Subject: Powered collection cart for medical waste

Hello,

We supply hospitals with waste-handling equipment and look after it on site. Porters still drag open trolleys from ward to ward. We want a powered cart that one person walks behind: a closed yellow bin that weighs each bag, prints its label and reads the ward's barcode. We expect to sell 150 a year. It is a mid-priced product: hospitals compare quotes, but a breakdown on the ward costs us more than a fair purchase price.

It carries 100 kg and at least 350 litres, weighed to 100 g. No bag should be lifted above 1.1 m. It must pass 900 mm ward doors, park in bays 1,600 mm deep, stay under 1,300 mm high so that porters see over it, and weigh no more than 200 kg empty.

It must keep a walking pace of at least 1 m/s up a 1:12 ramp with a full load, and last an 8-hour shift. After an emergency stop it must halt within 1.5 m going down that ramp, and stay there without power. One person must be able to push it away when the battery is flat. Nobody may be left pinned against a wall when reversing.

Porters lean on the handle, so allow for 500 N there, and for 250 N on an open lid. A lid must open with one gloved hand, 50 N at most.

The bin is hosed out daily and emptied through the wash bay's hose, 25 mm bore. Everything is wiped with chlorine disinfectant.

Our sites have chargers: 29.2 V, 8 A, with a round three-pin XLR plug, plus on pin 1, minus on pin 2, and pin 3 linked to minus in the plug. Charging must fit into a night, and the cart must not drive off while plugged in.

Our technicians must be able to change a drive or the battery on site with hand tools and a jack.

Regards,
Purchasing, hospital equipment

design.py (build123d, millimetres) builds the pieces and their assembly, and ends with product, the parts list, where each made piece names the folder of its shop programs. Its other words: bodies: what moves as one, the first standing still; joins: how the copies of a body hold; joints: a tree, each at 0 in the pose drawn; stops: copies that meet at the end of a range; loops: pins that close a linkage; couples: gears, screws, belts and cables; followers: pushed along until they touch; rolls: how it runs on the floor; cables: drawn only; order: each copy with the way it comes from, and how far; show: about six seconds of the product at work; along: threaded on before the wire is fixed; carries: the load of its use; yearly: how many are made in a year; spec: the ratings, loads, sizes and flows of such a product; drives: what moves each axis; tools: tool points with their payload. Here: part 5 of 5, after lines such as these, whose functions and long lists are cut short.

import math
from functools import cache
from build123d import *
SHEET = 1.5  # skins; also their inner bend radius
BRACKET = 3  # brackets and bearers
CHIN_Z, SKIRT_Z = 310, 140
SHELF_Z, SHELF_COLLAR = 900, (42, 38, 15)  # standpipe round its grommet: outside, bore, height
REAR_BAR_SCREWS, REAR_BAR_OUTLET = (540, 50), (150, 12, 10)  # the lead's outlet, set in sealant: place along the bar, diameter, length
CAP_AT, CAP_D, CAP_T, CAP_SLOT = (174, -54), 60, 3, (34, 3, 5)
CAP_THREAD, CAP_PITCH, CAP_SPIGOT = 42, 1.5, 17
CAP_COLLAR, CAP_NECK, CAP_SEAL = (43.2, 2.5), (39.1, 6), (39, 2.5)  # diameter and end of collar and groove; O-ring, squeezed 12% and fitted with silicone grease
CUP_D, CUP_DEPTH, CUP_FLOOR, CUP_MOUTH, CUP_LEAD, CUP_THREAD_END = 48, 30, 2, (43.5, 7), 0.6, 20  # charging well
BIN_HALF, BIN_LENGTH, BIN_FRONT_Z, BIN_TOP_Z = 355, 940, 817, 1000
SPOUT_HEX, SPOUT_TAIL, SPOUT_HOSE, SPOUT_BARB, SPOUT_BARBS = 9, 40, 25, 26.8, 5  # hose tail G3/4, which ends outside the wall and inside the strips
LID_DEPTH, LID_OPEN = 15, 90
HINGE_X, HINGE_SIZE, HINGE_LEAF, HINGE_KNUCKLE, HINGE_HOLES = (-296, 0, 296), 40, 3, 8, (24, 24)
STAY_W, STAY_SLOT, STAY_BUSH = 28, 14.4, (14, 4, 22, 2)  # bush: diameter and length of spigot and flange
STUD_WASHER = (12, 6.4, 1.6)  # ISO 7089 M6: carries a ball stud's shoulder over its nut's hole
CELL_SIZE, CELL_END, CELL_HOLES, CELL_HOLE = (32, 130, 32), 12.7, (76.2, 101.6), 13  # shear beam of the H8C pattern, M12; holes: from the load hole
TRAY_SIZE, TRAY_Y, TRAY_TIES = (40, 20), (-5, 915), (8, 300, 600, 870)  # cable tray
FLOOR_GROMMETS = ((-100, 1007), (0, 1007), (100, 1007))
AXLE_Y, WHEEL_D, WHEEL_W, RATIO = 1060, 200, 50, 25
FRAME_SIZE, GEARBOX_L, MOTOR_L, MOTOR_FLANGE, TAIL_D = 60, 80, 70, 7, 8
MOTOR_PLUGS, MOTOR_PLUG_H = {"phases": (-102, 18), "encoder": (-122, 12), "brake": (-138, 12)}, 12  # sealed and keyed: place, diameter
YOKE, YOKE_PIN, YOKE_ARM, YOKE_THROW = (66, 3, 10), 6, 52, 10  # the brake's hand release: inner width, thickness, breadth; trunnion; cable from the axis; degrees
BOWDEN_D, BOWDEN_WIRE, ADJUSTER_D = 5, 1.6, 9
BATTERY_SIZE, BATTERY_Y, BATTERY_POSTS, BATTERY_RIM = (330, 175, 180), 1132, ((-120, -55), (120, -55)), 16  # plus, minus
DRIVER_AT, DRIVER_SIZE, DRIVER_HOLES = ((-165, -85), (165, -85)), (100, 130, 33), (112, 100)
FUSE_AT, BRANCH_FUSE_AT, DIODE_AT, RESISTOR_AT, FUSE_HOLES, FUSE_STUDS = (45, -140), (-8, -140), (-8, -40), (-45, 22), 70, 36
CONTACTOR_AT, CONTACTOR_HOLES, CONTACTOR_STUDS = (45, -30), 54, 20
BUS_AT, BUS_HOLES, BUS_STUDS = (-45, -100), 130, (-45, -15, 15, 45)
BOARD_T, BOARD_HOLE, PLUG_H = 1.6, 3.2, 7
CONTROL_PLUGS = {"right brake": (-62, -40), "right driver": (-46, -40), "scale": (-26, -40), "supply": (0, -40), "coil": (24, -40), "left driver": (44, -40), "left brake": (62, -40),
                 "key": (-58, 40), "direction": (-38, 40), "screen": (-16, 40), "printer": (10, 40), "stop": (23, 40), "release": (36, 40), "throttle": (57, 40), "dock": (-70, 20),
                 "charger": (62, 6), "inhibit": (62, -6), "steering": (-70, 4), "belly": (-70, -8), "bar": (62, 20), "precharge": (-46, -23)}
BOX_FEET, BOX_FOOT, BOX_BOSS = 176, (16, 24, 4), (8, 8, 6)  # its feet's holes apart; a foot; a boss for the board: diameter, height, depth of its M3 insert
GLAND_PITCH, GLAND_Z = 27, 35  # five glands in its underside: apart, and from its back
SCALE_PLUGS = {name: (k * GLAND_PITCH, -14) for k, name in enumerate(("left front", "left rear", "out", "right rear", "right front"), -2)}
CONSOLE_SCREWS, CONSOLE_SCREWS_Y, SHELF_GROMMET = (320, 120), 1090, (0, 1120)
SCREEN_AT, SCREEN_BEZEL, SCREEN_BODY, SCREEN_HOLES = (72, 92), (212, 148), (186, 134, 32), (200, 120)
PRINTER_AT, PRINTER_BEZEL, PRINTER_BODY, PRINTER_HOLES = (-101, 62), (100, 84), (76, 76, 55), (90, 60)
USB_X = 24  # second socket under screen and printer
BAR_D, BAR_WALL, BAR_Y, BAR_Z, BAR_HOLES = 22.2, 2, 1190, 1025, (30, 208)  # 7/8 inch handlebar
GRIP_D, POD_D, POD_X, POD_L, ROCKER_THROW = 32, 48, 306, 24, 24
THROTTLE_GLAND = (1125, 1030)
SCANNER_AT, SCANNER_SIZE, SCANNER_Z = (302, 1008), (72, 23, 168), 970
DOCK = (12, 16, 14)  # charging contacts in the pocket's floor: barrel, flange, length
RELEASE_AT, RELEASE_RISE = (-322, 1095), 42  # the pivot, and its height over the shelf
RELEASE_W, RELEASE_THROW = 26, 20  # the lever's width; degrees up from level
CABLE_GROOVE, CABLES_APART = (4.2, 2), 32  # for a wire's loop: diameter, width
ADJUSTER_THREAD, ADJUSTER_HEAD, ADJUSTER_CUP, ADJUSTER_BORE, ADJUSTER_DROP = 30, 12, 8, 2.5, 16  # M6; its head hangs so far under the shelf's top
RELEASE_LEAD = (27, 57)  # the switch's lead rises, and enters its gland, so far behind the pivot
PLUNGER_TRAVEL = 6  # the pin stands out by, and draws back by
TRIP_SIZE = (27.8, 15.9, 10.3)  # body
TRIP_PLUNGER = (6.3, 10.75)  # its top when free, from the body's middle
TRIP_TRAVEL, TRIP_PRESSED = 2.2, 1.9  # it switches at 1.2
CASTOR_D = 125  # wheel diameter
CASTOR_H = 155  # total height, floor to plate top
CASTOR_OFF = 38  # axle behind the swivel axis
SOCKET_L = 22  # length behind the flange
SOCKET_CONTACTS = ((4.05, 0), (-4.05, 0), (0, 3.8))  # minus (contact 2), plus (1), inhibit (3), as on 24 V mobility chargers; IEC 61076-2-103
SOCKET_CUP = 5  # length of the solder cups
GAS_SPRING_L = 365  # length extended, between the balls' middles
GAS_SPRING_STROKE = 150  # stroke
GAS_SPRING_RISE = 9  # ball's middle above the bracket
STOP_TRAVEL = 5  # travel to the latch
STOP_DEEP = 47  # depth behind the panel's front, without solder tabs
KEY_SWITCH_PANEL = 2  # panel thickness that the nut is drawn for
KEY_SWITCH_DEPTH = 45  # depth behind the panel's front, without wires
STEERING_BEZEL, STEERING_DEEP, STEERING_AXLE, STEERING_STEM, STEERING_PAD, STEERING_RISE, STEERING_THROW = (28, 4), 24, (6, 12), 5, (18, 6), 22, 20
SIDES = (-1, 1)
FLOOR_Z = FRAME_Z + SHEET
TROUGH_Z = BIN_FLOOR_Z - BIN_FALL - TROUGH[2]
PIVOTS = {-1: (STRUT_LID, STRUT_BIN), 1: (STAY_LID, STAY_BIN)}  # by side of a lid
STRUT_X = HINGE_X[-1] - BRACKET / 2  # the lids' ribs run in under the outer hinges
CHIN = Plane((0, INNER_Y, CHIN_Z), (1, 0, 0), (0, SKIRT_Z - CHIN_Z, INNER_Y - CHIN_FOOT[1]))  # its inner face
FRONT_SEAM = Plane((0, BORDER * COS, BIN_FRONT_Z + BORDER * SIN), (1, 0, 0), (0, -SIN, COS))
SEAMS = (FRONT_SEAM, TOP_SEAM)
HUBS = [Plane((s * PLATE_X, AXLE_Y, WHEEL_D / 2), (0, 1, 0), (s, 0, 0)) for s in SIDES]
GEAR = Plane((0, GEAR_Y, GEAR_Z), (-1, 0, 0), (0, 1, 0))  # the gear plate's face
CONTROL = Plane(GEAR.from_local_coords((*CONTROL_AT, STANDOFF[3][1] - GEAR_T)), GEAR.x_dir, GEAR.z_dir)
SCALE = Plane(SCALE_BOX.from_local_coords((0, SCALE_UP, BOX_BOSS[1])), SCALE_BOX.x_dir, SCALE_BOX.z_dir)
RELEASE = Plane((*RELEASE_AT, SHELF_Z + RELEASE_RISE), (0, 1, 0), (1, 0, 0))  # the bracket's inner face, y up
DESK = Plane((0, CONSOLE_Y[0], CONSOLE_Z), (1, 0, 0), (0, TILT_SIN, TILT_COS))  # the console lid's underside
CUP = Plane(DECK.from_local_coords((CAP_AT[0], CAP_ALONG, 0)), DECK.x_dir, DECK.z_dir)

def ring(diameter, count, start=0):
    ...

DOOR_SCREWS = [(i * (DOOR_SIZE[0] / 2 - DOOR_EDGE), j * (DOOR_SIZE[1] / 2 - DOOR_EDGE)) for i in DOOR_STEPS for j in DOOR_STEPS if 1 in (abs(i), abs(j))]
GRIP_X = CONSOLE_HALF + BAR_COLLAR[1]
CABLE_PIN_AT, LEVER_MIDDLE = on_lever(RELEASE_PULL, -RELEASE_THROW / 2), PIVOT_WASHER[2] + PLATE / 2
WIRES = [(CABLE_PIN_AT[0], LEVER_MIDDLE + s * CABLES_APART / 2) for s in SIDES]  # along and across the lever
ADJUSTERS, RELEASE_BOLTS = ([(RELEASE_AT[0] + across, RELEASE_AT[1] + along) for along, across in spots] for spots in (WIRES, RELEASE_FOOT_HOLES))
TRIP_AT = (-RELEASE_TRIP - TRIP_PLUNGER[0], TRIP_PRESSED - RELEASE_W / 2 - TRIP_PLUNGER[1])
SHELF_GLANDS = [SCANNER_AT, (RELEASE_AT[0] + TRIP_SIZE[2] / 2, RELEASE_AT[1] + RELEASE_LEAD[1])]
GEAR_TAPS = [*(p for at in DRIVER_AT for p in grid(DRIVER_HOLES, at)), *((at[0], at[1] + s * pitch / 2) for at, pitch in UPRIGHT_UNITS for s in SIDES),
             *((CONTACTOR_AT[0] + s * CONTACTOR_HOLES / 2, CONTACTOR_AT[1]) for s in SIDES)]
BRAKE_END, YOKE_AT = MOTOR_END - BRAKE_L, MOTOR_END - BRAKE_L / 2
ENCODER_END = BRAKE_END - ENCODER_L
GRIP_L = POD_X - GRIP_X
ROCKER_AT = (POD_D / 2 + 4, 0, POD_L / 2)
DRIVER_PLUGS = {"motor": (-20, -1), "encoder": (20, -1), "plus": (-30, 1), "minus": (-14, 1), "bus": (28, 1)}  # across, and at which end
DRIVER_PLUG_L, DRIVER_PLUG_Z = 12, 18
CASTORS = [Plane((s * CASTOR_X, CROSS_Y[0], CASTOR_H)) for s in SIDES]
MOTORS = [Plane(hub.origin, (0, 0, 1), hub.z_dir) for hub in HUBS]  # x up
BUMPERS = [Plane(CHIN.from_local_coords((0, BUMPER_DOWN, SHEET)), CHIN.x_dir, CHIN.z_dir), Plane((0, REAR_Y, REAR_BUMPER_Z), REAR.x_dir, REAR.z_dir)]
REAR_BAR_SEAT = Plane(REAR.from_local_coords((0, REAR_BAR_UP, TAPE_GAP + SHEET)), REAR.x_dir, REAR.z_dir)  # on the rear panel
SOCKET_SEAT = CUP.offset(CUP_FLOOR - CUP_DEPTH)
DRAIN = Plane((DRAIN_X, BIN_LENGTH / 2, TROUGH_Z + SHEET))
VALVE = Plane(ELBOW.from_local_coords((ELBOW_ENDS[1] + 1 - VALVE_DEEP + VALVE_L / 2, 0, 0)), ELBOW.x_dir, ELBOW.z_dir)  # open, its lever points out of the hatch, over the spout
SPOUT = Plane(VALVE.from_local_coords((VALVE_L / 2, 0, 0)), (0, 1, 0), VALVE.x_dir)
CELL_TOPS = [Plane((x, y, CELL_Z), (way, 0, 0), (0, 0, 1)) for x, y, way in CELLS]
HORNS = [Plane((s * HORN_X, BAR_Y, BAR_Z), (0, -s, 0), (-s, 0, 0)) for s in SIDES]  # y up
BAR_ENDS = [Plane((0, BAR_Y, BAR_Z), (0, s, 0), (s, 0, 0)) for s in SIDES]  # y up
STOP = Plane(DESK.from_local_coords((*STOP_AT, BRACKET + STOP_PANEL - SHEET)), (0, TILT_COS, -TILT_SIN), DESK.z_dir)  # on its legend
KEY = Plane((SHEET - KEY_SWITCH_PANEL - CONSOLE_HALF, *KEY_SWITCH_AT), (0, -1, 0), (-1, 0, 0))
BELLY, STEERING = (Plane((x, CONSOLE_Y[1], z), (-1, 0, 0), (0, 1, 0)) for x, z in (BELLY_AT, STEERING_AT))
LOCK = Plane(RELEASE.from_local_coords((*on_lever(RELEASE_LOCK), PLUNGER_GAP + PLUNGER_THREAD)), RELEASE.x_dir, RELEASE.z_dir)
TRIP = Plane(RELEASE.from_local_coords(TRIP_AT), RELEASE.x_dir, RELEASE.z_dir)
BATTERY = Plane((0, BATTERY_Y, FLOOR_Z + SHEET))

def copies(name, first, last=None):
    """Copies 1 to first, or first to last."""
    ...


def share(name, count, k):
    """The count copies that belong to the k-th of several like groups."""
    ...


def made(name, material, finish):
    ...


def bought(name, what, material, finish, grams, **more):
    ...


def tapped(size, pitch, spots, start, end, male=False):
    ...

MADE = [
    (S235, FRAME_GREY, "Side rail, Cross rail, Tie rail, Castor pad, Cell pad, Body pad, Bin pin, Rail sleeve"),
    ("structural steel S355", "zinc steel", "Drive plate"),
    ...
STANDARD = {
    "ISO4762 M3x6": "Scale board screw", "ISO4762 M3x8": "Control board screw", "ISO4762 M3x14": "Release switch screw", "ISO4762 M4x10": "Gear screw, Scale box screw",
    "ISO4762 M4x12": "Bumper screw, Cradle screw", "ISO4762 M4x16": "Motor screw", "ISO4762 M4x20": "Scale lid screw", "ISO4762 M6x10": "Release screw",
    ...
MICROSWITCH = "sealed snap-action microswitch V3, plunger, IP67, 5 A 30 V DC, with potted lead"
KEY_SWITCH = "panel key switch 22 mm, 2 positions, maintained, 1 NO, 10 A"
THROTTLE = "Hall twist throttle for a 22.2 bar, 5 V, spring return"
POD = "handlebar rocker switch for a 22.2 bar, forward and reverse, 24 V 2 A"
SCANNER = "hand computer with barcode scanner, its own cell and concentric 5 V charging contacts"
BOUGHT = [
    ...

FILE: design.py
    bought("Release switch body", MICROSWITCH, "pbt", "black plastic", 7), bought("Release switch plunger", MICROSWITCH, "pbt", "red plastic", 0.1),
    bought("Cable adjuster", "Bowden cable adjuster M6 x 30, for a 5 mm sheath", "brass, nickel plated", "nickel", 10, threads=tapped(6, 1, [(0, 0)], 0, ADJUSTER_THREAD, True)),
    bought("Key switch head", KEY_SWITCH, "pa6", "black plastic", 12, threads=tapped(22, 1.5, [(0, 0)], -16, -KEY_SWITCH_PANEL, True)),
    bought("Key switch lock", KEY_SWITCH, "zinc alloy", "chrome", 24),
    bought("Key switch nut", KEY_SWITCH, "pa6", "grey plastic", 2.5, threads=tapped(22, 1.5, [(0, 0)], -KEY_SWITCH_PANEL - 5, -KEY_SWITCH_PANEL)),
    bought("Key switch contacts", KEY_SWITCH, "pa6", "grey plastic", 20),
    bought("Stop legend", "legend disc 60 x 0.5 for a 22 mm stop button", "PC", "yellow plastic", 1.5),
    bought("Key legend", "legend disc 45 x 0.5 for a 22 mm switch, notched", "PC", "black plastic", 0.7),
    bought("Twist grip", THROTTLE, "pa6", "black plastic", 60), bought("Throttle housing", THROTTLE, "pa6", "black plastic", 45),
    bought("Fixed grip", "handlebar grip for a 22.2 bar, open ends", "rubber", "black rubber", 43),
    bought("Direction pod", POD, "pa6", "black plastic", 45), bought("Direction rocker", POD, "pa6", "black plastic", 2),
    bought("Scanner", SCANNER, "PC", "black plastic", 290), bought("Scanner window", SCANNER, "glass", "#9aa4b8 plastic", 2),
]
pieces = {}
for material, finish, names in MADE:
    for name in names.split(", "):
        pieces |= made(name, material, finish)
for what, names in STANDARD.items():
    pieces |= {name: {"bought": what} for name in names.split(", ")}
for name in ("Hood screw", "Lid screw", "Handle screw", "Stay screw", "Bumper screw", "Rear panel screw", "Bin screw", "Stud washer", "Scale lid screw",
             "Hood nut", "Lid nut", "Rib nut", "Rail nut"):  # these nuts are of hardened stainless, made to clinch in stainless sheet
    pieces[name]["finish"] = "stainless steel"
for entry in BOUGHT:
    pieces |= entry
pieces["Charging cap"]["threads"] = tapped(CAP_THREAD, CAP_PITCH, [(0, 0)], -CAP_NECK[1], -CAP_SPIGOT, True)
pieces["Charging well"]["threads"] = tapped(CAP_THREAD, CAP_PITCH, [(0, 0)], -CUP_MOUTH[1], -CUP_THREAD_END)

NAMES, LIDS = ("left", "right"), ("front", "top")


def each(names, k):
    """The k-th copy of each of these pieces."""
    return [f"{name}-{k + 1}" for name in names.split(", ")]


bodies = {"frame": ["Side rail-1"], "cap": ["Charging cap-1", "Cap seal-1"], "throttle": ["Twist grip-1"], "rocker": ["Direction rocker-1"], "stop": ["Stop button head-1"], "key": ["Key switch lock-1"],
          "belly": ["Belly button head-1"], "steering": ["Steering lever-1"], "drain": ["Drain valve handle-1"], "release lock": ["Index plunger pin-1"], "release switch": ["Release switch plunger-1"],
          "release": each("Release lever, Cable pin, Index plunger body, Index plunger nut", 0)}
joints = [
    {"name": "throttle", "type": "hinge", "on": "frame", "moves": "throttle", "at": [-POD_X, BAR_Y, BAR_Z], "axis": [-1, 0, 0], "range": [0, 60], "holds_by": "hand"},
    {"name": "direction", "type": "hinge", "on": "frame", "moves": "rocker", "at": BAR_ENDS[1].from_local_coords((ROCKER_AT[0] - 3, 0, GRIP_X + ROCKER_AT[2])),
     "axis": [1, 0, 0], "range": [0, ROCKER_THROW], "holds_by": ["Direction rocker-1", "Direction pod-1"]},
    {"name": "stop", "type": "slide", "on": "frame", "moves": "stop", "at": STOP.origin, "axis": -STOP.z_dir, "range": [0, STOP_TRAVEL], "holds_by": ["Stop button head-1", "Stop button body-1"]},
    {"name": "key", "type": "hinge", "on": "frame", "moves": "key", "at": KEY.origin, "axis": KEY.z_dir, "range": [-90, 0], "holds_by": ["Key switch lock-1", "Key switch head-1"]},
    {"name": "belly", "type": "slide", "on": "frame", "moves": "belly", "at": BELLY.origin, "axis": [0, -1, 0], "range": [0, STOP_TRAVEL], "holds_by": "hand"},
    {"name": "steering", "type": "hinge", "on": "frame", "moves": "steering", "at": STEERING.origin, "axis": [0, 0, 1], "range": [-STEERING_THROW, STEERING_THROW], "holds_by": "hand"},
    {"name": "release", "type": "hinge", "on": "frame", "moves": "release", "at": RELEASE.offset(LEVER_MIDDLE).origin, "axis": -RELEASE.z_dir, "range": [0, RELEASE_THROW],
     "after": {"release lock": PLUNGER_TRAVEL}, "holds_by": ["Index plunger pin-1", "Release bracket-1"]},
    {"name": "release lock", "type": "slide", "on": "release", "moves": "release lock", "at": LOCK.origin, "axis": LOCK.z_dir, "range": [0, PLUNGER_TRAVEL], "holds_by": "hand"},
    {"name": "release switch", "type": "slide", "on": "frame", "moves": "release switch", "at": TRIP.from_local_coords((TRIP_PLUNGER[0], TRIP_SIZE[1] / 2, TRIP_SIZE[2] / 2)),
     "axis": -TRIP.y_dir, "range": [-TRIP_PRESSED, TRIP_TRAVEL - TRIP_PRESSED]},
    {"name": "drain", "type": "hinge", "on": "frame", "moves": "drain", "at": VALVE.origin, "axis": VALVE.z_dir, "range": [0, 90], "holds_by": ["Drain valve handle-1", "Drain valve body-1"]},
    {"name": "cap", "type": "screw", "on": "frame", "moves": "cap", "at": CUP.origin, "axis": CUP.z_dir, "pitch": CAP_PITCH, "range": [0, 3600], "comes_out": True},
]
stops = [{"joint": "release", "at": angle, "between": ["Cable pin-1", "Release bracket-1"]} for angle in (0, RELEASE_THROW)]
loops, couples, drives = [], [], []
for k, (side, hub, motor, castor) in enumerate(zip(NAMES, HUBS, MOTORS, CASTORS)):
    bodies[f"{side} wheel"] = each("Drive wheel, Wheel shaft, Bearing spacer, Wheel spacer, Wheel key, Wheel washer, Wheel nut, Gearbox output, Output key",
                                   k) + share("Bearing inner ring", 2, k)
    bodies[f"{side} rotor"], bodies[f"{side} brake"] = each("Motor rotor, Gearbox input, Input key", k), each("Brake lever", k)
    bodies[f"{side} fork"], bodies[f"{side} castor"] = each("Castor fork", k), each("Castor wheel", k)
    joints += [
        {"name": f"{side} wheel", "type": "hinge", "on": "frame", "moves": f"{side} wheel", "at": hub.origin, "axis": [1, 0, 0]},
        {"name": f"{side} rotor", "type": "hinge", "on": "frame", "moves": f"{side} rotor", "at": hub.origin, "axis": [1, 0, 0]},
        {"name": f"{side} brake", "type": "hinge", "on": "frame", "moves": f"{side} brake", "at": motor.offset(YOKE_AT).origin, "axis": motor.y_dir, "range": [0, YOKE_THROW]},
        {"name": f"{side} swivel", "type": "hinge", "on": "frame", "moves": f"{side} fork", "at": castor.origin, "axis": [0, 0, 1]},
        {"name": f"{side} castor", "type": "hinge", "on": f"{side} fork", "moves": f"{side} castor", "at": castor.origin + Vector(0, CASTOR_OFF, CASTOR_D / 2 - CASTOR_H), "axis": [1, 0, 0]},
    ]
    # Unlocked and raised, the release lever lifts both brakes, so that the cart is pushed without power (about 80 N); its switch then holds the drives off.
    couples += [{"follows": f"{side} rotor", "drive": f"{side} wheel", "ratio": RATIO, "between": each("Gearbox input, Gearbox output", k), "unit": True},
                {"follows": f"{side} brake", "drive": "release", "ratio": YOKE_THROW / RELEASE_THROW, "cable": True}]
    # The empty cart's weight holds the castors down with 580 N m; both drives at their peak lift with 375, and 500 N leant on the bar adds 65.
    drives += [{"joint": f"{side} wheel", "by": each("Motor stator, Motor rotor", k), "rated": 15, "peak": 40, "speed": 720, "brake": True}]
for k, (name, seam) in enumerate(zip(LIDS, SEAMS)):
    lid_ball, bin_ball = (seam.from_local_coords((STUD_WASHER[2] + GAS_SPRING_RISE - STRUT_X, *spot)) for spot in PIVOTS[-1])
    lid_pin, bin_pin = (seam.from_local_coords((STRUT_X - STAY_BUSH[1] / 2, *spot)) for spot in PIVOTS[1])
    shut = (bin_ball - lid_ball).length
    bodies[f"{name} lid"] = [f"{name.title()} lid-1", *each("Lid stiffener, Handle, Gas spring tube stud", k), *share("Handle foot", 2, k), *share("Handle screw", 2, k),
                             *share("Hinge moving leaf", 3, k), *share("Handle spacer", 2, k),
                             *share("Lid nut", 6, k), *share("Lid screw", 6, k), *share("Lid rib", 2, k), *share("Rib nut", 2, k), *each("Stay bush, Stay screw, Stud washer", 2 * k)]
    bodies[f"{name} tube"], bodies[f"{name} rod"], bodies[f"{name} stay"] = each("Gas spring tube", k), each("Gas spring rod", k), each("Lid stay", k)
    joints += [
        {"name": f"{name} lid", "type": "hinge", "on": "frame", "moves": f"{name} lid", "at": seam.from_local_coords((0, 0, HINGE_KNUCKLE / 2)), "axis": seam.x_dir, "range": [0, LID_OPEN],
         "holds_by": each("Gas spring tube, Gas spring rod", k)},
        {"name": f"{name} strut swing", "type": "hinge", "on": f"{name} lid", "moves": f"{name} tube", "at": lid_ball, "axis": seam.x_dir},
        {"name": f"{name} strut", "type": "slide", "on": f"{name} tube", "moves": f"{name} rod", "at": bin_ball, "axis": (bin_ball - lid_ball).normalized(),
         "range": [GAS_SPRING_L - GAS_SPRING_STROKE - shut, GAS_SPRING_L - shut]},
        {"name": f"{name} stay", "type": "hinge", "on": f"{name} lid", "moves": f"{name} stay", "at": lid_pin, "axis": seam.x_dir},
    ]
    loops += [{"between": [f"{name} rod", "frame"], "at": bin_ball, "axis": seam.x_dir},
              {"between": [f"{name} stay", "frame"], "type": "slot", "at": bin_pin, "axis": seam.x_dir, "along": (bin_pin - lid_pin).normalized()}]
    stops += [{"joint": f"{name} lid", "at": LID_OPEN, "between": each("Lid stay", k) + each("Stay bush", 2 * k + 1)},
              {"joint": f"{name} lid", "at": 0, "between": [f"{name.title()} lid-1", f"{name.title()} gasket-1"]}]


def joined(how, host, guests):
    return [[guest, host, how] for guest in guests]


BIN_ENDS = ["Bin front-1", "Bin back-1"]
PIVOT_RAILS = [("Bin side-1", "Left pivot rail-1", ["Rail nut-1", "Rail nut-4"]), ("Bin side-2", "Right pivot rail-1", ["Rail nut-2", "Rail nut-3"])]
joins = [
    # Frame: MAG fillet welds; cell pads, tray and bracket are stitched
    *(j for rail in copies("Side rail", 2) for j in joined("weld", rail, copies("Cross rail", 2) + copies("Tie rail", 2))),
    *(j for k in range(2) for j in joined("weld", f"Side rail-{k + 1}", [*each("Castor pad, Cell pad", k), f"Cell pad-{k + 3}", *share("Rail sleeve", 3, k)])),
    *joined("weld", "Cross rail-1", [*copies("Castor pad", 2), *copies("Body pad", 2), "Bin pin-1", "Cable tray-1", "Scale bracket-1"]),
    *joined("weld", "Cross rail-2", copies("Body pad", 3, 4) + copies("Foot guard", 2)), *joined("weld", "Cable tray-1", copies("Tie rail", 2)), ["Bin pin-2", "Tie rail-2", "weld"],
    # Body: TIG corner seams, ground flush; those round the cabinet are tight all along
    *(j for k, wall in enumerate(("Left wall-1", "Right wall-1")) for j in joined("weld", wall,
        ["Nose-1", "Deck-1", "Bulkhead-1", "Cabinet floor-1", "Rear wall-1", f"Body bracket-{k + 1}", f"Body bracket-{k + 3}"])),
    *joined("weld", "Nose-1", ["Chin-1", "Deck-1"]), *joined("weld", "Shelf-1", ["Bulkhead-1", "Rear wall-1", "Deck-1", "Shelf collar-1"]),
    *joined("weld", "Deck-1", ["Bulkhead-1", "Charging well-1"]), *joined("weld", "Cabinet floor-1", ["Bulkhead-1", "Rear wall-1", "Battery tray-1", "Cable anchor-1"]),

    # Bin: sealed TIG seams, ground flush outside, also round the gutters, at their corners and round the trough's plates; bearers, ribs and stiffeners are stitched, and the lids' seams filled with sealer
    *(j for sheet in ("Bin hood-1", "Bin floor-1") for j in joined("weld", sheet, [*BIN_ENDS, *copies("Bin side", 2)])),
    *joined("weld", "Bin hood-1", ["Front gutter-1", "Top gutter-1"]), *joined("weld", "Bin floor-1", [*copies("Bearer", 2), *copies("Bearer strip", 2), "Drain nipple-1", "Short trough plate-1", "Long trough plate-1"]),
    *(j for k in range(2) for j in joined("weld", f"Bearer-{k + 1}", each("Bin stop, Bearer strip", k) + share("Bin stud", 2, k))),
    *(j for k, name in enumerate(LIDS) for j in joined("weld", f"{name.title()} gutter-1", each("Gutter drain", k) + each("Gutter drain", k + 2))
      + joined("weld", f"Bin side-{k + 1}", share("Gutter drain", 2, k))),
    *(j for side, rail, nuts in PIVOT_RAILS for j in joined("weld", rail, [side, *BIN_ENDS]) + joined("weld", side, BIN_ENDS)),
    *(j for k, name in enumerate(LIDS) for j in joined("weld", f"{name.title()} lid-1", each("Lid stiffener", k) + share("Lid rib", 2, k))),
    *(j for k in range(2) for j in joined("weld", f"Lid stiffener-{k + 1}", share("Handle spacer", 2, k) + share("Lid rib", 2, k))),
    *([f"{name.title()} gasket-1", f"{name.title()} gutter-1", "snap"] for name in LIDS), ["Hatch trim-1", "Left wall-1", "snap"],
    *joined("weld", "Console lid-1", ["Front cleat-1", "Rear cleat-1"]), ["Console gasket-1", "Console lid-1", "glue"], ["Rear gasket-1", "Rear panel-1", "glue"],
    # Clinch nuts and standoffs
    *joined("press", "Nose-1", copies("Service panel nut", 6)), *joined("press", "Chin-1", copies("Bumper nut", 3)),
    *joined("press", "Rear wall-1", copies("Rear panel nut", len(DOOR_SCREWS)) + copies("Bumper nut", 4, 6)),
    *joined("press", "Bulkhead-1", copies("Gear standoff", 4)), *joined("press", "Gear plate-1", copies("Control standoff", 6)),
    *joined("press", "Scale bracket-1", copies("Scale box nut", 2)), ["Cable pin-1", "Release lever-1", "press"],
    *joined("press", "Shelf-1", copies("Console nut", 4) + copies("Saddle nut", 4) + copies("Cradle nut", 2) + copies("Release nut", 2)),
    *joined("press", "Cabinet floor-1", copies("Strap nut", 2)),
    *joined("press", "Bin hood-1", copies("Hood nut", 12)), *(j for k, name in enumerate(LIDS) for j in joined("press", f"{name.title()} lid-1", share("Lid nut", 6, k))),
    *(each("Rib nut, Lid rib", k) + ["press"] for k in range(4)), *(j for side, rail, nuts in PIVOT_RAILS for j in joined("press", rail, nuts)),
    *joined("press", "Front cleat-1", copies("Cleat nut", 2)), *joined("press", "Rear cleat-1", copies("Cleat nut", 3, 4)),
    # Drives, grommets and handlebar
    *(j for k in range(2) for j in joined("press", f"Wheel shaft-{k + 1}", share("Bearing inner ring", 2, k))),
    *(each("Circlip, Bearing housing", k) + ["snap"] for k in range(2)),
    *joined("snap", "Cabinet floor-1", copies("Floor grommet", 3)), ["Shelf grommet-1", "Shelf-1", "snap"],
    ["Bar grommet-1", "Handlebar-1", "snap"], ["Dock contacts-1", "Scanner cradle-1", "glue"],
    *joined("clamp", "Handlebar-1", [*copies("Bar cap", 2), *copies("Bar saddle", 2), "Throttle housing-1", "Direction pod-1"]), ["Fixed grip-1", "Handlebar-1", "press"],
    *joined("tie", "Cable tray-1", copies("Tray tie", len(TRAY_TIES))), *joined("tie", "Cable anchor-1", copies("Anchor tie", 3)),
    *joined("glue", "Battery strap-1", copies("Strap pad", 2)), ["Scanner-1", "Scanner cradle-1", "rests"], ["Scanner window-1", "Scanner-1", "glue"],
    ["Charging socket insert-1", "Charging socket shell-1", "glue"],
    ["Key switch contacts-1", "Key switch head-1", "press"],
]


def put(names, way=None, travel=30, **more):
    names = names.split(", ") if isinstance(names, str) else names
    return {"put": names, **({"from": list(way), "travel": travel} if way is not None else {}), **more}


def group(name, *steps):
    return {"group": name, "steps": list(steps)}


X, Y, Z = Vector(1, 0, 0), Vector(0, 1, 0), Vector(0, 0, 1)
order = [
    group("scale bracket", put("Scale bracket-1"), put(copies("Scale box nut", 2), Y)),
    put("Side rail-1"), put(copies("Tie rail", 2), Z, 60), put("Side rail-2", X), put("Cross rail-1", -Y), put("Cross rail-2", Y),
    put(copies("Castor pad", 2), -Z), put(copies("Cell pad", 4) + copies("Body pad", 4) + copies("Bin pin", 2), Z), put(copies("Rail sleeve", 3), X, 40), put(copies("Rail sleeve", 4, 6), -X, 40),
    put(copies("Foot guard", 2), -Y), put("Cable tray-1", Z), put("@scale bracket", Z),
]
for k, (side, hub) in enumerate(zip(NAMES, HUBS)):
    out = hub.z_dir
    bearings = [each("Bearing outer ring, Bearing inner ring", 2 * k + n) for n in range(2)]
    order += [
        group(f"{side} hub", put(each("Bearing housing", k)), put(bearings[0], out, 70), put(each("Bearing spacer", k), out, 60), put(bearings[1], out, 30), put(each("Circlip", k), out, 15),
              put(each("Wheel shaft", k), -out, 145)),
        group(f"{side} motor", put(each("Motor stator, Motor rotor, Brake body, Brake lever, Encoder case", k)), put(each("Input key", k), Y),
              put(each("Gearbox housing, Gearbox output, Gearbox input", k), out, 40), put(share("Motor screw", 4, k), -out, 20), put(each("Output key", k), Y)),
        group(f"{side} drive", put(each("Drive plate", k)), put(f"@{side} hub", out), put(share("Housing screw", 4, k), out), put(f"@{side} motor", -out, 45),
              put(share("Gearbox screw", 4, k), out, 35), put(each("Wheel spacer", k), out, 90), put(each("Wheel key", k), Y), put(each("Drive wheel", k), out, 80),
              put(each("Wheel washer", k), out), put(each("Wheel nut", k), out)),
        put(f"@{side} drive", -Z, 80), put(share("Drive screw", 3, k), -out, 45),
        put(each("Castor plate, Castor fork, Castor wheel", k), -Z), put(share("Castor screw", 4, k), -Z, 15),
    ]
order += [
    put(copies("Load cell", 4), Z), put(copies("Cell screw", 8), Z, 50), put(copies("Cell washer", 4), Z), *(put(each("Mount stud, Mount rubber, Mount plate", k), Z) for k in range(4)),
    put(copies("Bin shoe", 4), Z), put(copies("Bin screw", 4), Z),
    group("nose", put("Nose-1"), put(copies("Service panel nut", 6), Y)), group("chin", put("Chin-1"), put(copies("Bumper nut", 3), -CHIN.z_dir)),
    group("floor", put("Cabinet floor-1"), put(copies("Strap nut", 2), -Z), put("Battery tray-1, Cable anchor-1", Z)),
    group("bulkhead", put("Bulkhead-1"), put(copies("Gear standoff", 4), -Y)),
    group("rear wall", put("Rear wall-1"), put(copies("Rear panel nut", len(DOOR_SCREWS)) + copies("Bumper nut", 4, 6), -Y)),
    group("shelf", put("Shelf-1"), put(copies("Console nut", 4) + copies("Cradle nut", 2) + copies("Release nut", 2), -Z),
          put(copies("Saddle nut", 2), -X), put(copies("Saddle nut", 3, 4), X), put("Shelf collar-1", Z)),
    group("deck", put("Deck-1"), put("Charging well-1", -CUP.z_dir)),
    group("cap", put("Charging cap-1"), put("Cap seal-1", -CUP.z_dir)),
    group("body", put("Left wall-1"), put("Body bracket-1, Body bracket-3", X), put("@floor", -Z), put("@bulkhead", X), put("Right wall-1", X), put("Body bracket-2, Body bracket-4", -X),
          put("@shelf", Y), put("@rear wall", Y), put("@nose", -Y), put("@chin", CHIN.z_dir), put("@deck", Z, 60),
          put("Long strip-1, Short strip-1", -X), put(copies("Strip screw", 5), X), put("Long strip-2, Short strip-2", X), put(copies("Strip screw", 6, 10), -X),
          *(step for k, face in enumerate(BUMPERS) for step in (put(each("Bumper", k), face.z_dir), put(share("Bumper screw", 3, k), face.z_dir))),
          put("Charging socket shell-1, Charging socket insert-1, Charging socket pins-1", CUP.z_dir, 65), put("Charging socket nut-1", -CUP.z_dir), put("@cap", CUP.z_dir),
          put(copies("Floor grommet", 3), -Z), put(["Shelf grommet-1", *copies("Shelf gland", 2)], Z), put(copies("Shelf gland nut", 2), -Z), put("Hatch trim-1", -X)),
    put("@body", Z, 400), *(put(copies(piece, 2), Z, 400) for piece in ("Body washer", "Body screw")),
    *(put(each(piece, 2 + k), path=[Z * 40, X * s * -80, Y * 110]) for piece in ("Body washer", "Body screw") for k, s in enumerate(SIDES)),
    group("scale box", put("Scale box-1"), put("Scale board-1", -Y, 60), put(copies("Scale board screw", 4), -Y, 60), put(copies("Scale gland", 5), -Z),
          put(copies("Scale gland nut", 5), path=[Z * 10, -Y * 30])),
    put("@scale box", -Y, 100), put(copies("Scale box screw", 2), -Y, 110), put("Scale box seal-1", -Y, 60), put("Scale box lid-1", -Y, 60), put(copies("Scale lid screw", 4), -Y, 60),
    group("gear", put("Gear plate-1"), put(copies("Control standoff", 6), -Y), put(copies("Motor driver", 2), Y),
          put("Fuse holder-1, Branch fuse holder-1, Charge diode-1, Precharge resistor-1, Contactor-1, Minus bar-1, Control board-1", Y),
          put(copies("Gear screw", len(GEAR_TAPS)) + copies("Control board screw", 6), Y)),
    put("@gear", Y, 300), put(copies("Gear plate screw", 4), Y), put(copies("Tray tie", len(TRAY_TIES)) + copies("Anchor tie", 3), in_place="tied"),
    put("Battery-1", path=[Z * 25, Y * 220]), group("strap", put("Battery strap-1"), put(copies("Strap pad", 2), -Z)), put("@strap", path=[Z * 200, Y * 150]),
    put(copies("Strap screw", 2), path=[Z * 40, Y * 150]),
    group("lever", put("Release lever-1"), put("Cable pin-1", -X, 40), put("Index plunger nut-1", X), put("Index plunger body-1, Index plunger pin-1", X, 40)),
    group("release", put("Release bracket-1"), put("Pivot washer-1", X), put("@lever", X, 40), put("Pivot screw-1", X), put("Pivot nut-1", -X),
          put("Release switch body-1, Release switch plunger-1", X), put(copies("Release switch screw", 2), X)),
    put("@release", Z), put(copies("Release screw", 2), Z, 90),
    *(put(names, path=[-Z * 90, X * 90, Y * 220]) for names in ("Adjuster nut-1, Adjuster nut-3", copies("Cable adjuster", 2))), put("Adjuster nut-2, Adjuster nut-4", Z, 16),
    *(step for k, horn in enumerate(HORNS) for step in (put(each("Bar saddle", k), horn.z_dir), put(share("Saddle screw", 2, k), horn.z_dir))),
    group("cradle", put("Scanner cradle-1"), put("Dock contacts-1", -Z, 80)), put("@cradle", Z), put(copies("Cradle washer", 2), Z), put(copies("Cradle screw", 2), Z),
    group("console", put("Console box-1"), put("Throttle gland-1", -X), put("Gland nut-1", X), put("Key legend-1", -X),
          put("Belly button body-1, Belly button head-1", Y), put("Belly button nut-1", -Y), put("Belly button contacts-1", -Y),
          put("Steering body-1, Steering lever-1", Y), put("Steering nut-1", -Y),
          put("Key switch head-1, Key switch lock-1", -X), put("Key switch nut-1", X), put("Key switch contacts-1", X), put("Handlebar-1", X, 560),
          put("Bar grommet-1", -Z, 15), put("Bar collar-1", -X, 180), put("Bar collar-2", X, 180), put("Twist grip-1, Throttle housing-1", -X, 170),
          put("Direction pod-1, Direction rocker-1", X, 170), put("Fixed grip-1", X, 170)),
    put("@console", Z, 200), put(copies("Console screw", 4), Z, 200), put(copies("Bar cap", 2), Z, 70), put(copies("Clamp screw", 4), Z, 40),
    group("front cleat", put("Front cleat-1"), put(copies("Cleat nut", 2), Y)), group("rear cleat", put("Rear cleat-1"), put(copies("Cleat nut", 3, 4), -Y)),
    group("desk", put("Console lid-1"), put("@front cleat", -Z), put("@rear cleat", -Z), put("Console gasket-1", -Z, 70), put("Touch screen-1", DESK.z_dir, 60),
          put("Label printer-1, Printer label-1", DESK.z_dir, 80), put(copies("Bezel screw", 8), DESK.z_dir),
          put("Stop legend-1", DESK.z_dir), put("Stop button body-1, Stop button head-1", DESK.z_dir), put("Stop button nut-1", -DESK.z_dir), put("Stop button contacts-1", -DESK.z_dir)),
    put("@desk", Z, 100), put(copies("Cleat screw", 2), -Y), put(copies("Cleat screw", 3, 4), Y),
    group("hood", put("Bin hood-1"), *(put(share("Hood nut", 6, k), -seam.z_dir) for k, seam in enumerate(SEAMS)), put("Front gutter-1", -FRONT_SEAM.z_dir), put("Top gutter-1", -Z),
          *(put(share("Gutter drain", 2, k), X * s) for k, s in enumerate(SIDES))),
    *(group(f"{name} side", put(rail), put(nuts, X * s, 70), put(side, X * s)) for s, name, (side, rail, nuts) in zip(SIDES, NAMES, PIVOT_RAILS)),
    group("bin floor", put("Bin floor-1"), put("Short trough plate-1, Long trough plate-1", Z), put(copies("Bearer strip", 2), -Z), put([*copies("Bearer", 2), "Drain nipple-1"], -Z), put(copies("Bin stop", 2) + copies("Bin stud", 4), -Z)),
    group("bin", put("@hood"), put("Bin front-1", -Y), put("Bin back-1", Y), put("@left side", -X, 90), put("@right side", X, 90), put("@bin floor", -Z),
          *(put(f"{name.title()} gasket-1", seam.z_dir) for name, seam in zip(LIDS, SEAMS)), put("Drain elbow-1", -Z), put("Drain valve body-1, Drain valve handle-1", -X)),
    put("@bin", Z, 850), *(put(share(piece, 2, k), path=[-Z * 30, Y * s * -40, -Z * 160]) for piece in ("Bin washer", "Bin nut") for k, s in enumerate(SIDES)), put("Drain spout-1", -X, 70),
]
for k, (name, seam) in enumerate(zip(LIDS, SEAMS)):
    up = seam.z_dir
    lifted = {copy: up * 300 for copy in bodies[f"{name} lid"] if not copy.startswith(("Gas", "Stay", "Stud"))}
    order += [
        group(f"{name} ribs", put(each("Lid stiffener", k)), put(share("Handle spacer", 2, k), up),
              *(put(each(piece, 2 * k + n), seam.x_dir * s) for n, s in enumerate(SIDES) for piece in ("Lid rib", "Rib nut"))),
        group(f"{name} lid", put(f"{name.title()} lid-1"), put(share("Lid nut", 6, k), -up), put(f"@{name} ribs", -up), put(share("Handle foot", 2, k), up),
              put(each("Handle", k), up), put(share("Handle screw", 2, k), -up), put(share("Hinge fixed leaf", 3, k) + share("Hinge moving leaf", 3, k), up),
              put(share("Lid screw", 6, k), up)),
        put(f"@{name} lid", up, 60), put(share("Hood screw", 6, k), up),
        *(put(names, path=[seam.x_dir * -30, up * 200], aside=lifted) for names in (each("Lid stay", k), share("Stay bush", 2, k), share("Stay screw", 2, k))),
        *(put(names, path=[seam.x_dir * 30, up * 200], aside=lifted | dict.fromkeys(each("Lid stay", k) + each("Stay bush, Stay screw", 2 * k), up * 300))
          for names in (share("Stud washer", 2, k), each("Gas spring tube stud, Gas spring tube, Gas spring rod, Gas spring rod stud", k))),
    ]
order += [put("Service panel-1", -Y), put(copies("Service panel screw", 6), -Y), group("rear panel", put("Rear panel-1"), put("Rear gasket-1", -Y), put("Switching bar rail-1, Switching bar foam-1", Y), put(copies("Switching bar screw", 4), -Y)), put("@rear panel", Y),
          put(copies("Rear panel screw", len(DOOR_SCREWS)), Y), put("Scanner-1, Scanner window-1", Z, 80)]


def cable(diameter, finish, *corners):
    """Runs straight from corner to corner, with a bend of four and a half diameters at each."""
    corners = [Vector(corner) for corner in corners]
    ways = [(b - a).normalized() for a, b in zip(corners, corners[1:])]
    through = []
    for corner, come, go in zip(corners[1:], ways, ways[1:]):
        lead = 4.5 * diameter * math.tan(math.radians(come.get_angle(go)) / 2)
        through += [(corner - come * lead, come), (corner + go * lead, go)]
    return {"d": diameter, "finish": finish, "through": [["frame", point, way] for point, way in [(corners[0], ways[0]), *through, (corners[-1], ways[-1])]]}


def stub(plane, point, length, way=(0, 0, 1)):
    """A terminal, and the corner that lies straight out from it."""
    return [plane.from_local_coords(Vector(point) + Vector(way) * reach) for reach in (0, length)]


def control_plug(name, length):
    return stub(CONTROL, (*CONTROL_PLUGS[name], BOARD_T + PLUG_H), length)


def scale_lead(name, low):
    """From a plug of the scale board down through its gland."""
    plug, bend = stub(SCALE, (*SCALE_PLUGS[name], BOARD_T + PLUG_H), GLAND_Z - BOX_BOSS[1] - BOARD_T - PLUG_H)
    return [plug, bend, (bend.X, bend.Y, low)]


def desk_plug(at, body, length, across=0):
    return stub(DESK, (at[0] + across, at[1], BRACKET - body[2] - 8), length, (0, 0, -1))


def driver_plug(k, name, length):
    (x, y), (across, end) = DRIVER_AT[1 - k], DRIVER_PLUGS[name]
    return stub(GEAR, (x + across, y + end * (DRIVER_SIZE[1] / 2 + DRIVER_PLUG_L), DRIVER_PLUG_Z), length, (0, end, 0))


def stud(at, along, height, length):
    return stub(GEAR, (at[0], at[1] + along, height), length)


def post(k, length):
    return stub(BATTERY, (*BATTERY_POSTS[k], BATTERY_SIZE[2] + 12), length)


def through_floor(k, dx, dy, low=180, high=290):
    return [(FLOOR_GROMMETS[k][0] + dx, FLOOR_GROMMETS[k][1] + dy, z) for z in (low, high)]


def along_tray(x):
    """From behind the nose along the tray, down in a drip loop, and up through the middle grommet to above the pack."""
    return [(x, -45, TRAY_Z + 45), (x, -45, TRAY_Z), (x, DIP_Y, TRAY_Z), (x, DIP_Y, SKIRT_Z), *through_floor(1, x, -7, SKIRT_Z, 425)]


def motor_lead(k, name, dx, dy, high=290):
    """From a motor's plug up, forward and through its side's grommet."""
    plug = stub(MOTORS[k], (FRAME_SIZE / 2 + MOTOR_PLUG_H, 0, MOTOR_PLUGS[name][0]), 27, (1, 0, 0))
    return [*plug, *through_floor(2 * k, dx, dy, high=high)]


def charging_pin(k):
    x, y = SOCKET_CONTACTS[k]
    return [*stub(SOCKET_SEAT, (x, y, -SOCKET_L - SOCKET_CUP), 12, (0, 0, -1)), (CAP_AT[0] + x, -28, 380)]


def through_shelf(k):
    x, y = ring(18, 8, 22.5)[k]
    return [(SHELF_GROMMET[0] + x, SHELF_GROMMET[1] + y, z) for z in (SHELF_Z - 35, SHELF_Z + 42 + 2 * k)]


# Supply rails
#   Pack: 25.6 V, 40 Ah, through the 50 A fuse; 18 A at both motors' rated torque and full speed, 48 A at their peak. Minus returns through the bar. 6 mm2 wire.
#   Drive rail: 25.6 V behind the contactor, to both drivers (35 A peak each); each feeds its motor's phases (11 A rated, 29 A peak) and reads its encoder.
#     The board charges it from the stop rail through the 10 ohm resistor (2.5 A, falling), and closes the contactor within 2 V of the pack, so that 50 A flow at most.
#     It reads the rail by the same wire: one that stays up with the contactor off means a welded contact, and bars driving.
#   Branch: from the 50 A fuse through the 10 A fuse, which guards the 1.5 mm2 wire to the control board and to the charge diode.
#   Control rail: 25.6 V, 3.3 A, from the branch through the board's 6.3 A fuse and the key switch, to the next three.
#   Accessories: 2.1 A through a 3.15 A fuse of their own, to screen (0.4 A), printer (1.5 A) and a 5 V 1 A converter. That feeds the screen's RS-485 transceiver, and through
#     a resettable fuse each the dock and the scale board with its four load cells (57 mA). Their signals reach the processor through 1 k. The screen prints by USB.
#   Stop rail: 1.1 A through both contacts of the stop button and the brake release's switch, which is closed only while the lever is down. From it, transistors feed
#     the drivers' enable inputs, the contactor's coil (0.25 A) and both brakes (0.38 A each); the processor's watchdog lets all four drop. The screen says which switch is open.
#     A diode from minus takes the coils' current when a switch opens, so that the rail can't swing negative.
#   5 V, 0.5 A: processor, throttle, steering lever, direction switch, switching bar, belly button, and the drivers' own RS-485 line, biased to 0.5 V. A driver that hears nothing for 50 ms
#     drops its torque, and the board drops the enables and the brakes if one doesn't answer.
#   Charging: 29.2 V, 8 A, from the socket under the cap through the diode to the branch. The diode and a 4.7 k bleed keep the socket's contacts dead.
#     The charger's plug links the third contact to minus, which bars driving whether the charger is on or not; the diode's anode only tells that it charges.
#   Plugs: each job on the control board has its own series and pin count, so that no lead fits another's place.
# Driving
#   The throttle sets the mean speed of both wheels; the drivers run in torque mode with equal shares, as a differential, so that the cart also follows a push on one grip.
#   The steering lever adds torque to one wheel and takes it from the other. Reverse is held to 0.2 m/s, and the rocker counts only at a standstill with the throttle shut.
#   The switching bar, the belly button, or a break in either's lead, ends reversing: the drives hold the speed until the brakes close, and take the cart 0.3 m forward once it stands.
#     The bar's 8.2 k end resistor tells a squeeze from a break.
RED, BLACK, SIGNAL = "red rubber", "black rubber", "grey plastic"
TRAY_Z, DIP_Y = FLOOR_Z + 2.2, TRAY_Y[1] + 23
LANES = {"left": -8.2, "scale": -4.1, "plus": -0.5, "minus": 2.6, "inhibit": 5.2, "right": 8.3}  # side by side in the tray
cables = [
    cable(5, RED, *post(0, 70), *stud(FUSE_AT, -FUSE_STUDS / 2, 28, 50)[::-1]),
    cable(5, RED, *stud(FUSE_AT, FUSE_STUDS / 2, 28, 70), *stud(CONTACTOR_AT, -CONTACTOR_STUDS / 2, 58, 40)[::-1]),
    cable(5, BLACK, *post(1, 85), *stud(BUS_AT, BUS_STUDS[0], 28, 50)[::-1]),
    cable(5, RED, *stud((FUSE_AT[0] - 3, FUSE_AT[1]), FUSE_STUDS / 2, 28, 35), *stud(BRANCH_FUSE_AT, -FUSE_STUDS / 2, 28, 35)[::-1]),
    cable(3, RED, *stud(BRANCH_FUSE_AT, FUSE_STUDS / 2, 28, 25), *stud(DIODE_AT, -FUSE_STUDS / 2, 28, 25)[::-1]),
    cable(3, RED, *stud((BRANCH_FUSE_AT[0] + 3, BRANCH_FUSE_AT[1]), FUSE_STUDS / 2, 28, 90),
          *stub(CONTROL, (CONTROL_PLUGS["supply"][0] + 2.5, CONTROL_PLUGS["supply"][1], BOARD_T + 10), 90)[::-1]),
    cable(3, BLACK, *stud(BUS_AT, BUS_STUDS[1], 28, 85), *stub(CONTROL, (CONTROL_PLUGS["supply"][0] - 2.5, CONTROL_PLUGS["supply"][1], BOARD_T + 10), 80)[::-1]),
    cable(3, RED, *charging_pin(1), *along_tray(LANES["plus"]), (20, 1060, 455), *stud(DIODE_AT, FUSE_STUDS / 2, 28, 60)[::-1]),
    cable(3, BLACK, *charging_pin(0), *along_tray(LANES["minus"]), (28, 1030, 460), *stud((BUS_AT[0] + 3, BUS_AT[1]), BUS_STUDS[1], 28, 35)[::-1]),
    cable(2, SIGNAL, *charging_pin(2), *along_tray(LANES["inhibit"]), (-30, 1110, 465), (-30, 1110, 660), *control_plug("inhibit", 50)[::-1]),
    cable(3, RED, *stud((DIODE_AT[0] + 3, DIODE_AT[1]), FUSE_STUDS / 2, 28, 30), *control_plug("charger", 40)[::-1]),
    cable(5, RED, *stud((CONTACTOR_AT[0], CONTACTOR_AT[1] + 3), CONTACTOR_STUDS / 2, 58, 55), *stud(RESISTOR_AT, -FUSE_STUDS / 2, 28, 85)[::-1]),
    cable(3, RED, *stud(RESISTOR_AT, FUSE_STUDS / 2, 28, 25), *control_plug("precharge", 36)[::-1]),
    cable(3, SIGNAL, *control_plug("coil", 40), *stub(GEAR, (CONTACTOR_AT[0], CONTACTOR_AT[1] + 28, 20), 40, (0, 1, 0))[::-1]),
    cable(4, SIGNAL, *scale_lead("out", 322), *along_tray(LANES["scale"]), (-20, 1100, 470), (-20, 1100, 660), *control_plug("scale", 55)[::-1]),
    cable(4, SIGNAL, *control_plug("screen", 45), *through_shelf(7), *desk_plug(SCREEN_AT, SCREEN_BODY, 35)[::-1]),
    cable(4, SIGNAL, *control_plug("printer", 45), *through_shelf(5), *desk_plug(PRINTER_AT, PRINTER_BODY, 25)[::-1]),
    cable(4, BLACK, *desk_plug(SCREEN_AT, SCREEN_BODY, 50, USB_X), *desk_plug(PRINTER_AT, PRINTER_BODY, 35, USB_X)[::-1]),
    cable(3, BLACK, *control_plug("release", 60), (*SHELF_GLANDS[1], SHELF_Z - 60), (*SHELF_GLANDS[1], SHELF_Z + 50), (SHELF_GLANDS[1][0], RELEASE_AT[1] + RELEASE_LEAD[0], SHELF_Z + 50),
          *stub(TRIP, (TRIP_SIZE[0] / 2 + 4, 0, TRIP_SIZE[2] / 2), RELEASE_LEAD[0] - TRIP_AT[0] - TRIP_SIZE[0] / 2 - 4, (1, 0, 0))[::-1]),
    cable(4, SIGNAL, *control_plug("dock", 45), (*SCANNER_AT, SHELF_Z - 60), (*SCANNER_AT, SCANNER_Z - DOCK[2])),
    cable(4, SIGNAL, *control_plug("stop", 45), *through_shelf(2), *stub(STOP, (0, 0, -STOP_DEEP), 30, (0, 0, -1))[::-1]),
    cable(4, SIGNAL, *control_plug("key", 45), *through_shelf(4), *stub(KEY, (0, 0, -KEY_SWITCH_DEPTH), 30, (0, 0, -1))[::-1]),
    cable(4, SIGNAL, *control_plug("belly", 60), *through_shelf(6), BELLY.from_local_coords((0, 0, -STOP_DEEP))),
    cable(4, SIGNAL, *control_plug("bar", 55), (-106, 1120, 650), *stub(REAR_BAR_SEAT, (REAR_BAR_OUTLET[0], 0, -REAR_BAR_OUTLET[2]), 35, (0, 0, -1))[::-1]),  # hangs slack, so that the panel comes off
    cable(4, SIGNAL, *control_plug("steering", 45), *through_shelf(0), *stub(STEERING, (0, 0, -STEERING_DEEP), 30, (0, 0, -1))[::-1]),
    cable(3, BLACK, *control_plug("direction", 45), *through_shelf(1), (BAR_HOLES[0], BAR_Y - 35, BAR_Z - 55), (BAR_HOLES[0], BAR_Y, BAR_Z - 40), (BAR_HOLES[0], BAR_Y, BAR_Z + 3),
          (BAR_HOLES[1] + 2, BAR_Y, BAR_Z + 3), (BAR_HOLES[1] + 2, BAR_Y, BAR_Z - BAR_D / 2)),
    cable(5, BLACK, *control_plug("throttle", 45), *through_shelf(3), (-140, *THROTTLE_GLAND), (-230, *THROTTLE_GLAND), (-262, 1165, 1082),
          *stub(BAR_ENDS[0], (0, POD_D / 2 + 5, POD_X + POD_L - 6), 28, (0, 1, 0))[::-1]),
]
for k, (s, side, motor) in enumerate(zip(SIDES, NAMES, MOTORS)):
    loop, (x, y) = RELEASE.from_local_coords((CABLE_PIN_AT[0], CABLE_PIN_AT[1] - CABLE_GROOVE[0] / 2, WIRES[k][1])), ADJUSTERS[k]
    yoke, lug = (motor.from_local_coords((YOKE_ARM, 0, z)) for z in (YOKE_AT - YOKE[2] / 2, ENCODER_END + ADJUSTER_CUP))
    riser = through_floor(1, 7 * s, 7, 165, 345 + 10 * s)
    sheath = cable(BOWDEN_D, BLACK, (x, y, SHELF_Z - ADJUSTER_DROP - ADJUSTER_HEAD + ADJUSTER_CUP), (x, y, 640), (x, riser[1][1], riser[1][2] + 80), *riser[::-1], (7 * s, lug.Y, lug.Z), lug)
    wire = {"d": BOWDEN_WIRE, "finish": "stainless steel", "through": [["release", loop, -Z], *sheath["through"], [f"{side} brake", yoke, motor.z_dir]]}
    cables += [
        cable(5, RED, *stud((CONTACTOR_AT[0] - 2.5 * s, CONTACTOR_AT[1]), CONTACTOR_STUDS / 2, 58, 35), (s * 100, 1040, 700), *driver_plug(k, "plus", 60)[::-1]),
        cable(5, BLACK, *stud(BUS_AT, BUS_STUDS[2 + k], 28, 100 - 45 * k), (s * 100, 1070, 680), *driver_plug(k, "minus", 42)[::-1]),
        cable(4, SIGNAL, *control_plug(f"{side} driver", 40), (s * 130, 1020, 735), *driver_plug(k, "bus", 85)[::-1]),
        cable(7, "orange rubber", *motor_lead(k, "phases", 5 * s, -5), *driver_plug(k, "motor", 50)[::-1]),
        cable(4, SIGNAL, *motor_lead(k, "encoder", -2 * s, -7.3), *driver_plug(k, "encoder", 40)[::-1]),
        cable(4, SIGNAL, *motor_lead(k, "brake", -6 * s, -4, 650), *control_plug(f"{side} brake", 28)[::-1]),
        sheath, wire,
    ]
    gland = (0, CELL_SIZE[1] - CELL_END + 10, -CELL_SIZE[2] / 2)
    front, rear = (stub(CELL_TOPS[n], gland, 40, (0, 1, 0)) for n in (k, k + 2))
    cables += [
        cable(4, SIGNAL, *front, *[(s * x, y, front[1].Z) for x, y in ((140, front[1].Y), (140, 150), (190, 100), (190, -52))], (s * 190, -52, 280),
              *scale_lead(f"{side} front", 332 + 7 * s)[::-1]),
        cable(4, SIGNAL, *rear, (LANES[side], rear[1].Y, rear[1].Z + 4), (LANES[side], rear[1].Y - 90, TRAY_Z), (LANES[side], -55, TRAY_Z), (LANES[side], -55, 270 + 20 * s),
              *scale_lead(f"{side} rear", 322 + 8 * s)[::-1]),
    ]

product = {
    "name": "Powered medical-waste collection cart",
    "yearly": 150,
    "pieces": pieces,
    "bodies": bodies,
    "joins": joins,
    "joints": joints,
    "stops": stops,
    "followers": [{"joint": "release switch", "between": ["Release switch plunger-1", "Release lever-1"], "toward": -1}],
    "loops": loops,
    "couples": couples,
    "drives": drives,
    "rolls": {"along": [0, -1, 0], "wheels": [[f"{side} {joint}", f"{wheel}-{k + 1}"] for k, side in enumerate(NAMES)
        for joint, wheel in (("wheel", "Drive wheel"), ("castor", "Castor wheel"))]},
    "tools": [{"on": "Bin floor-1", "at": [0, BIN_LENGTH / 2, TROUGH_Z + SHEET], "payload_kg": 100}],
    "carries": [{"on": ["Bin floor-1"], "newtons": 1000}],
    "cables": cables,
    "order": order,
    "show": [
        {"move": {"key": -90, "throttle": 40}, "seconds": 0.5},
        {"move": {"roll": 900}, "seconds": 1.8},
        {"move": {"throttle": 0, "top lid": LID_OPEN}, "seconds": 0.9},
        {"move": {"front lid": LID_OPEN}, "seconds": 0.9},
        {"move": {"top lid": 0, "front lid": 0, "direction": ROCKER_THROW}, "seconds": 0.9},
        {"move": {"throttle": 40, "roll": 780, "left swivel": 180, "right swivel": -180}, "seconds": 0.6},
        {"move": {"roll": 580}, "seconds": 1},
    ],
    "spec": {"grams": 150000, "volts": 25.6, "watts": 110, "run_hours": 8,
             "flows": [{"of": "water", "bar": 0.01, "in": DRAIN.from_local_coords((0, 0, -3)), "out": SPOUT.from_local_coords((0, 0, SPOUT_HEX + SPOUT_TAIL - 3)),
                        "open": {"drain": 90}, "shut": {"drain": 0}, "bore": 19}],
             "loads": [{"on": "Handlebar-1", "newtons": 500, "way": [0, 0, -1], "at": [GRIP_X + GRIP_L / 2, BAR_Y, BAR_Z]}, {"joint": "left wheel", "newton_metres": 40},
                       *({"joint": f"{name} lid", "newtons": 250} for name in LIDS)]},
}
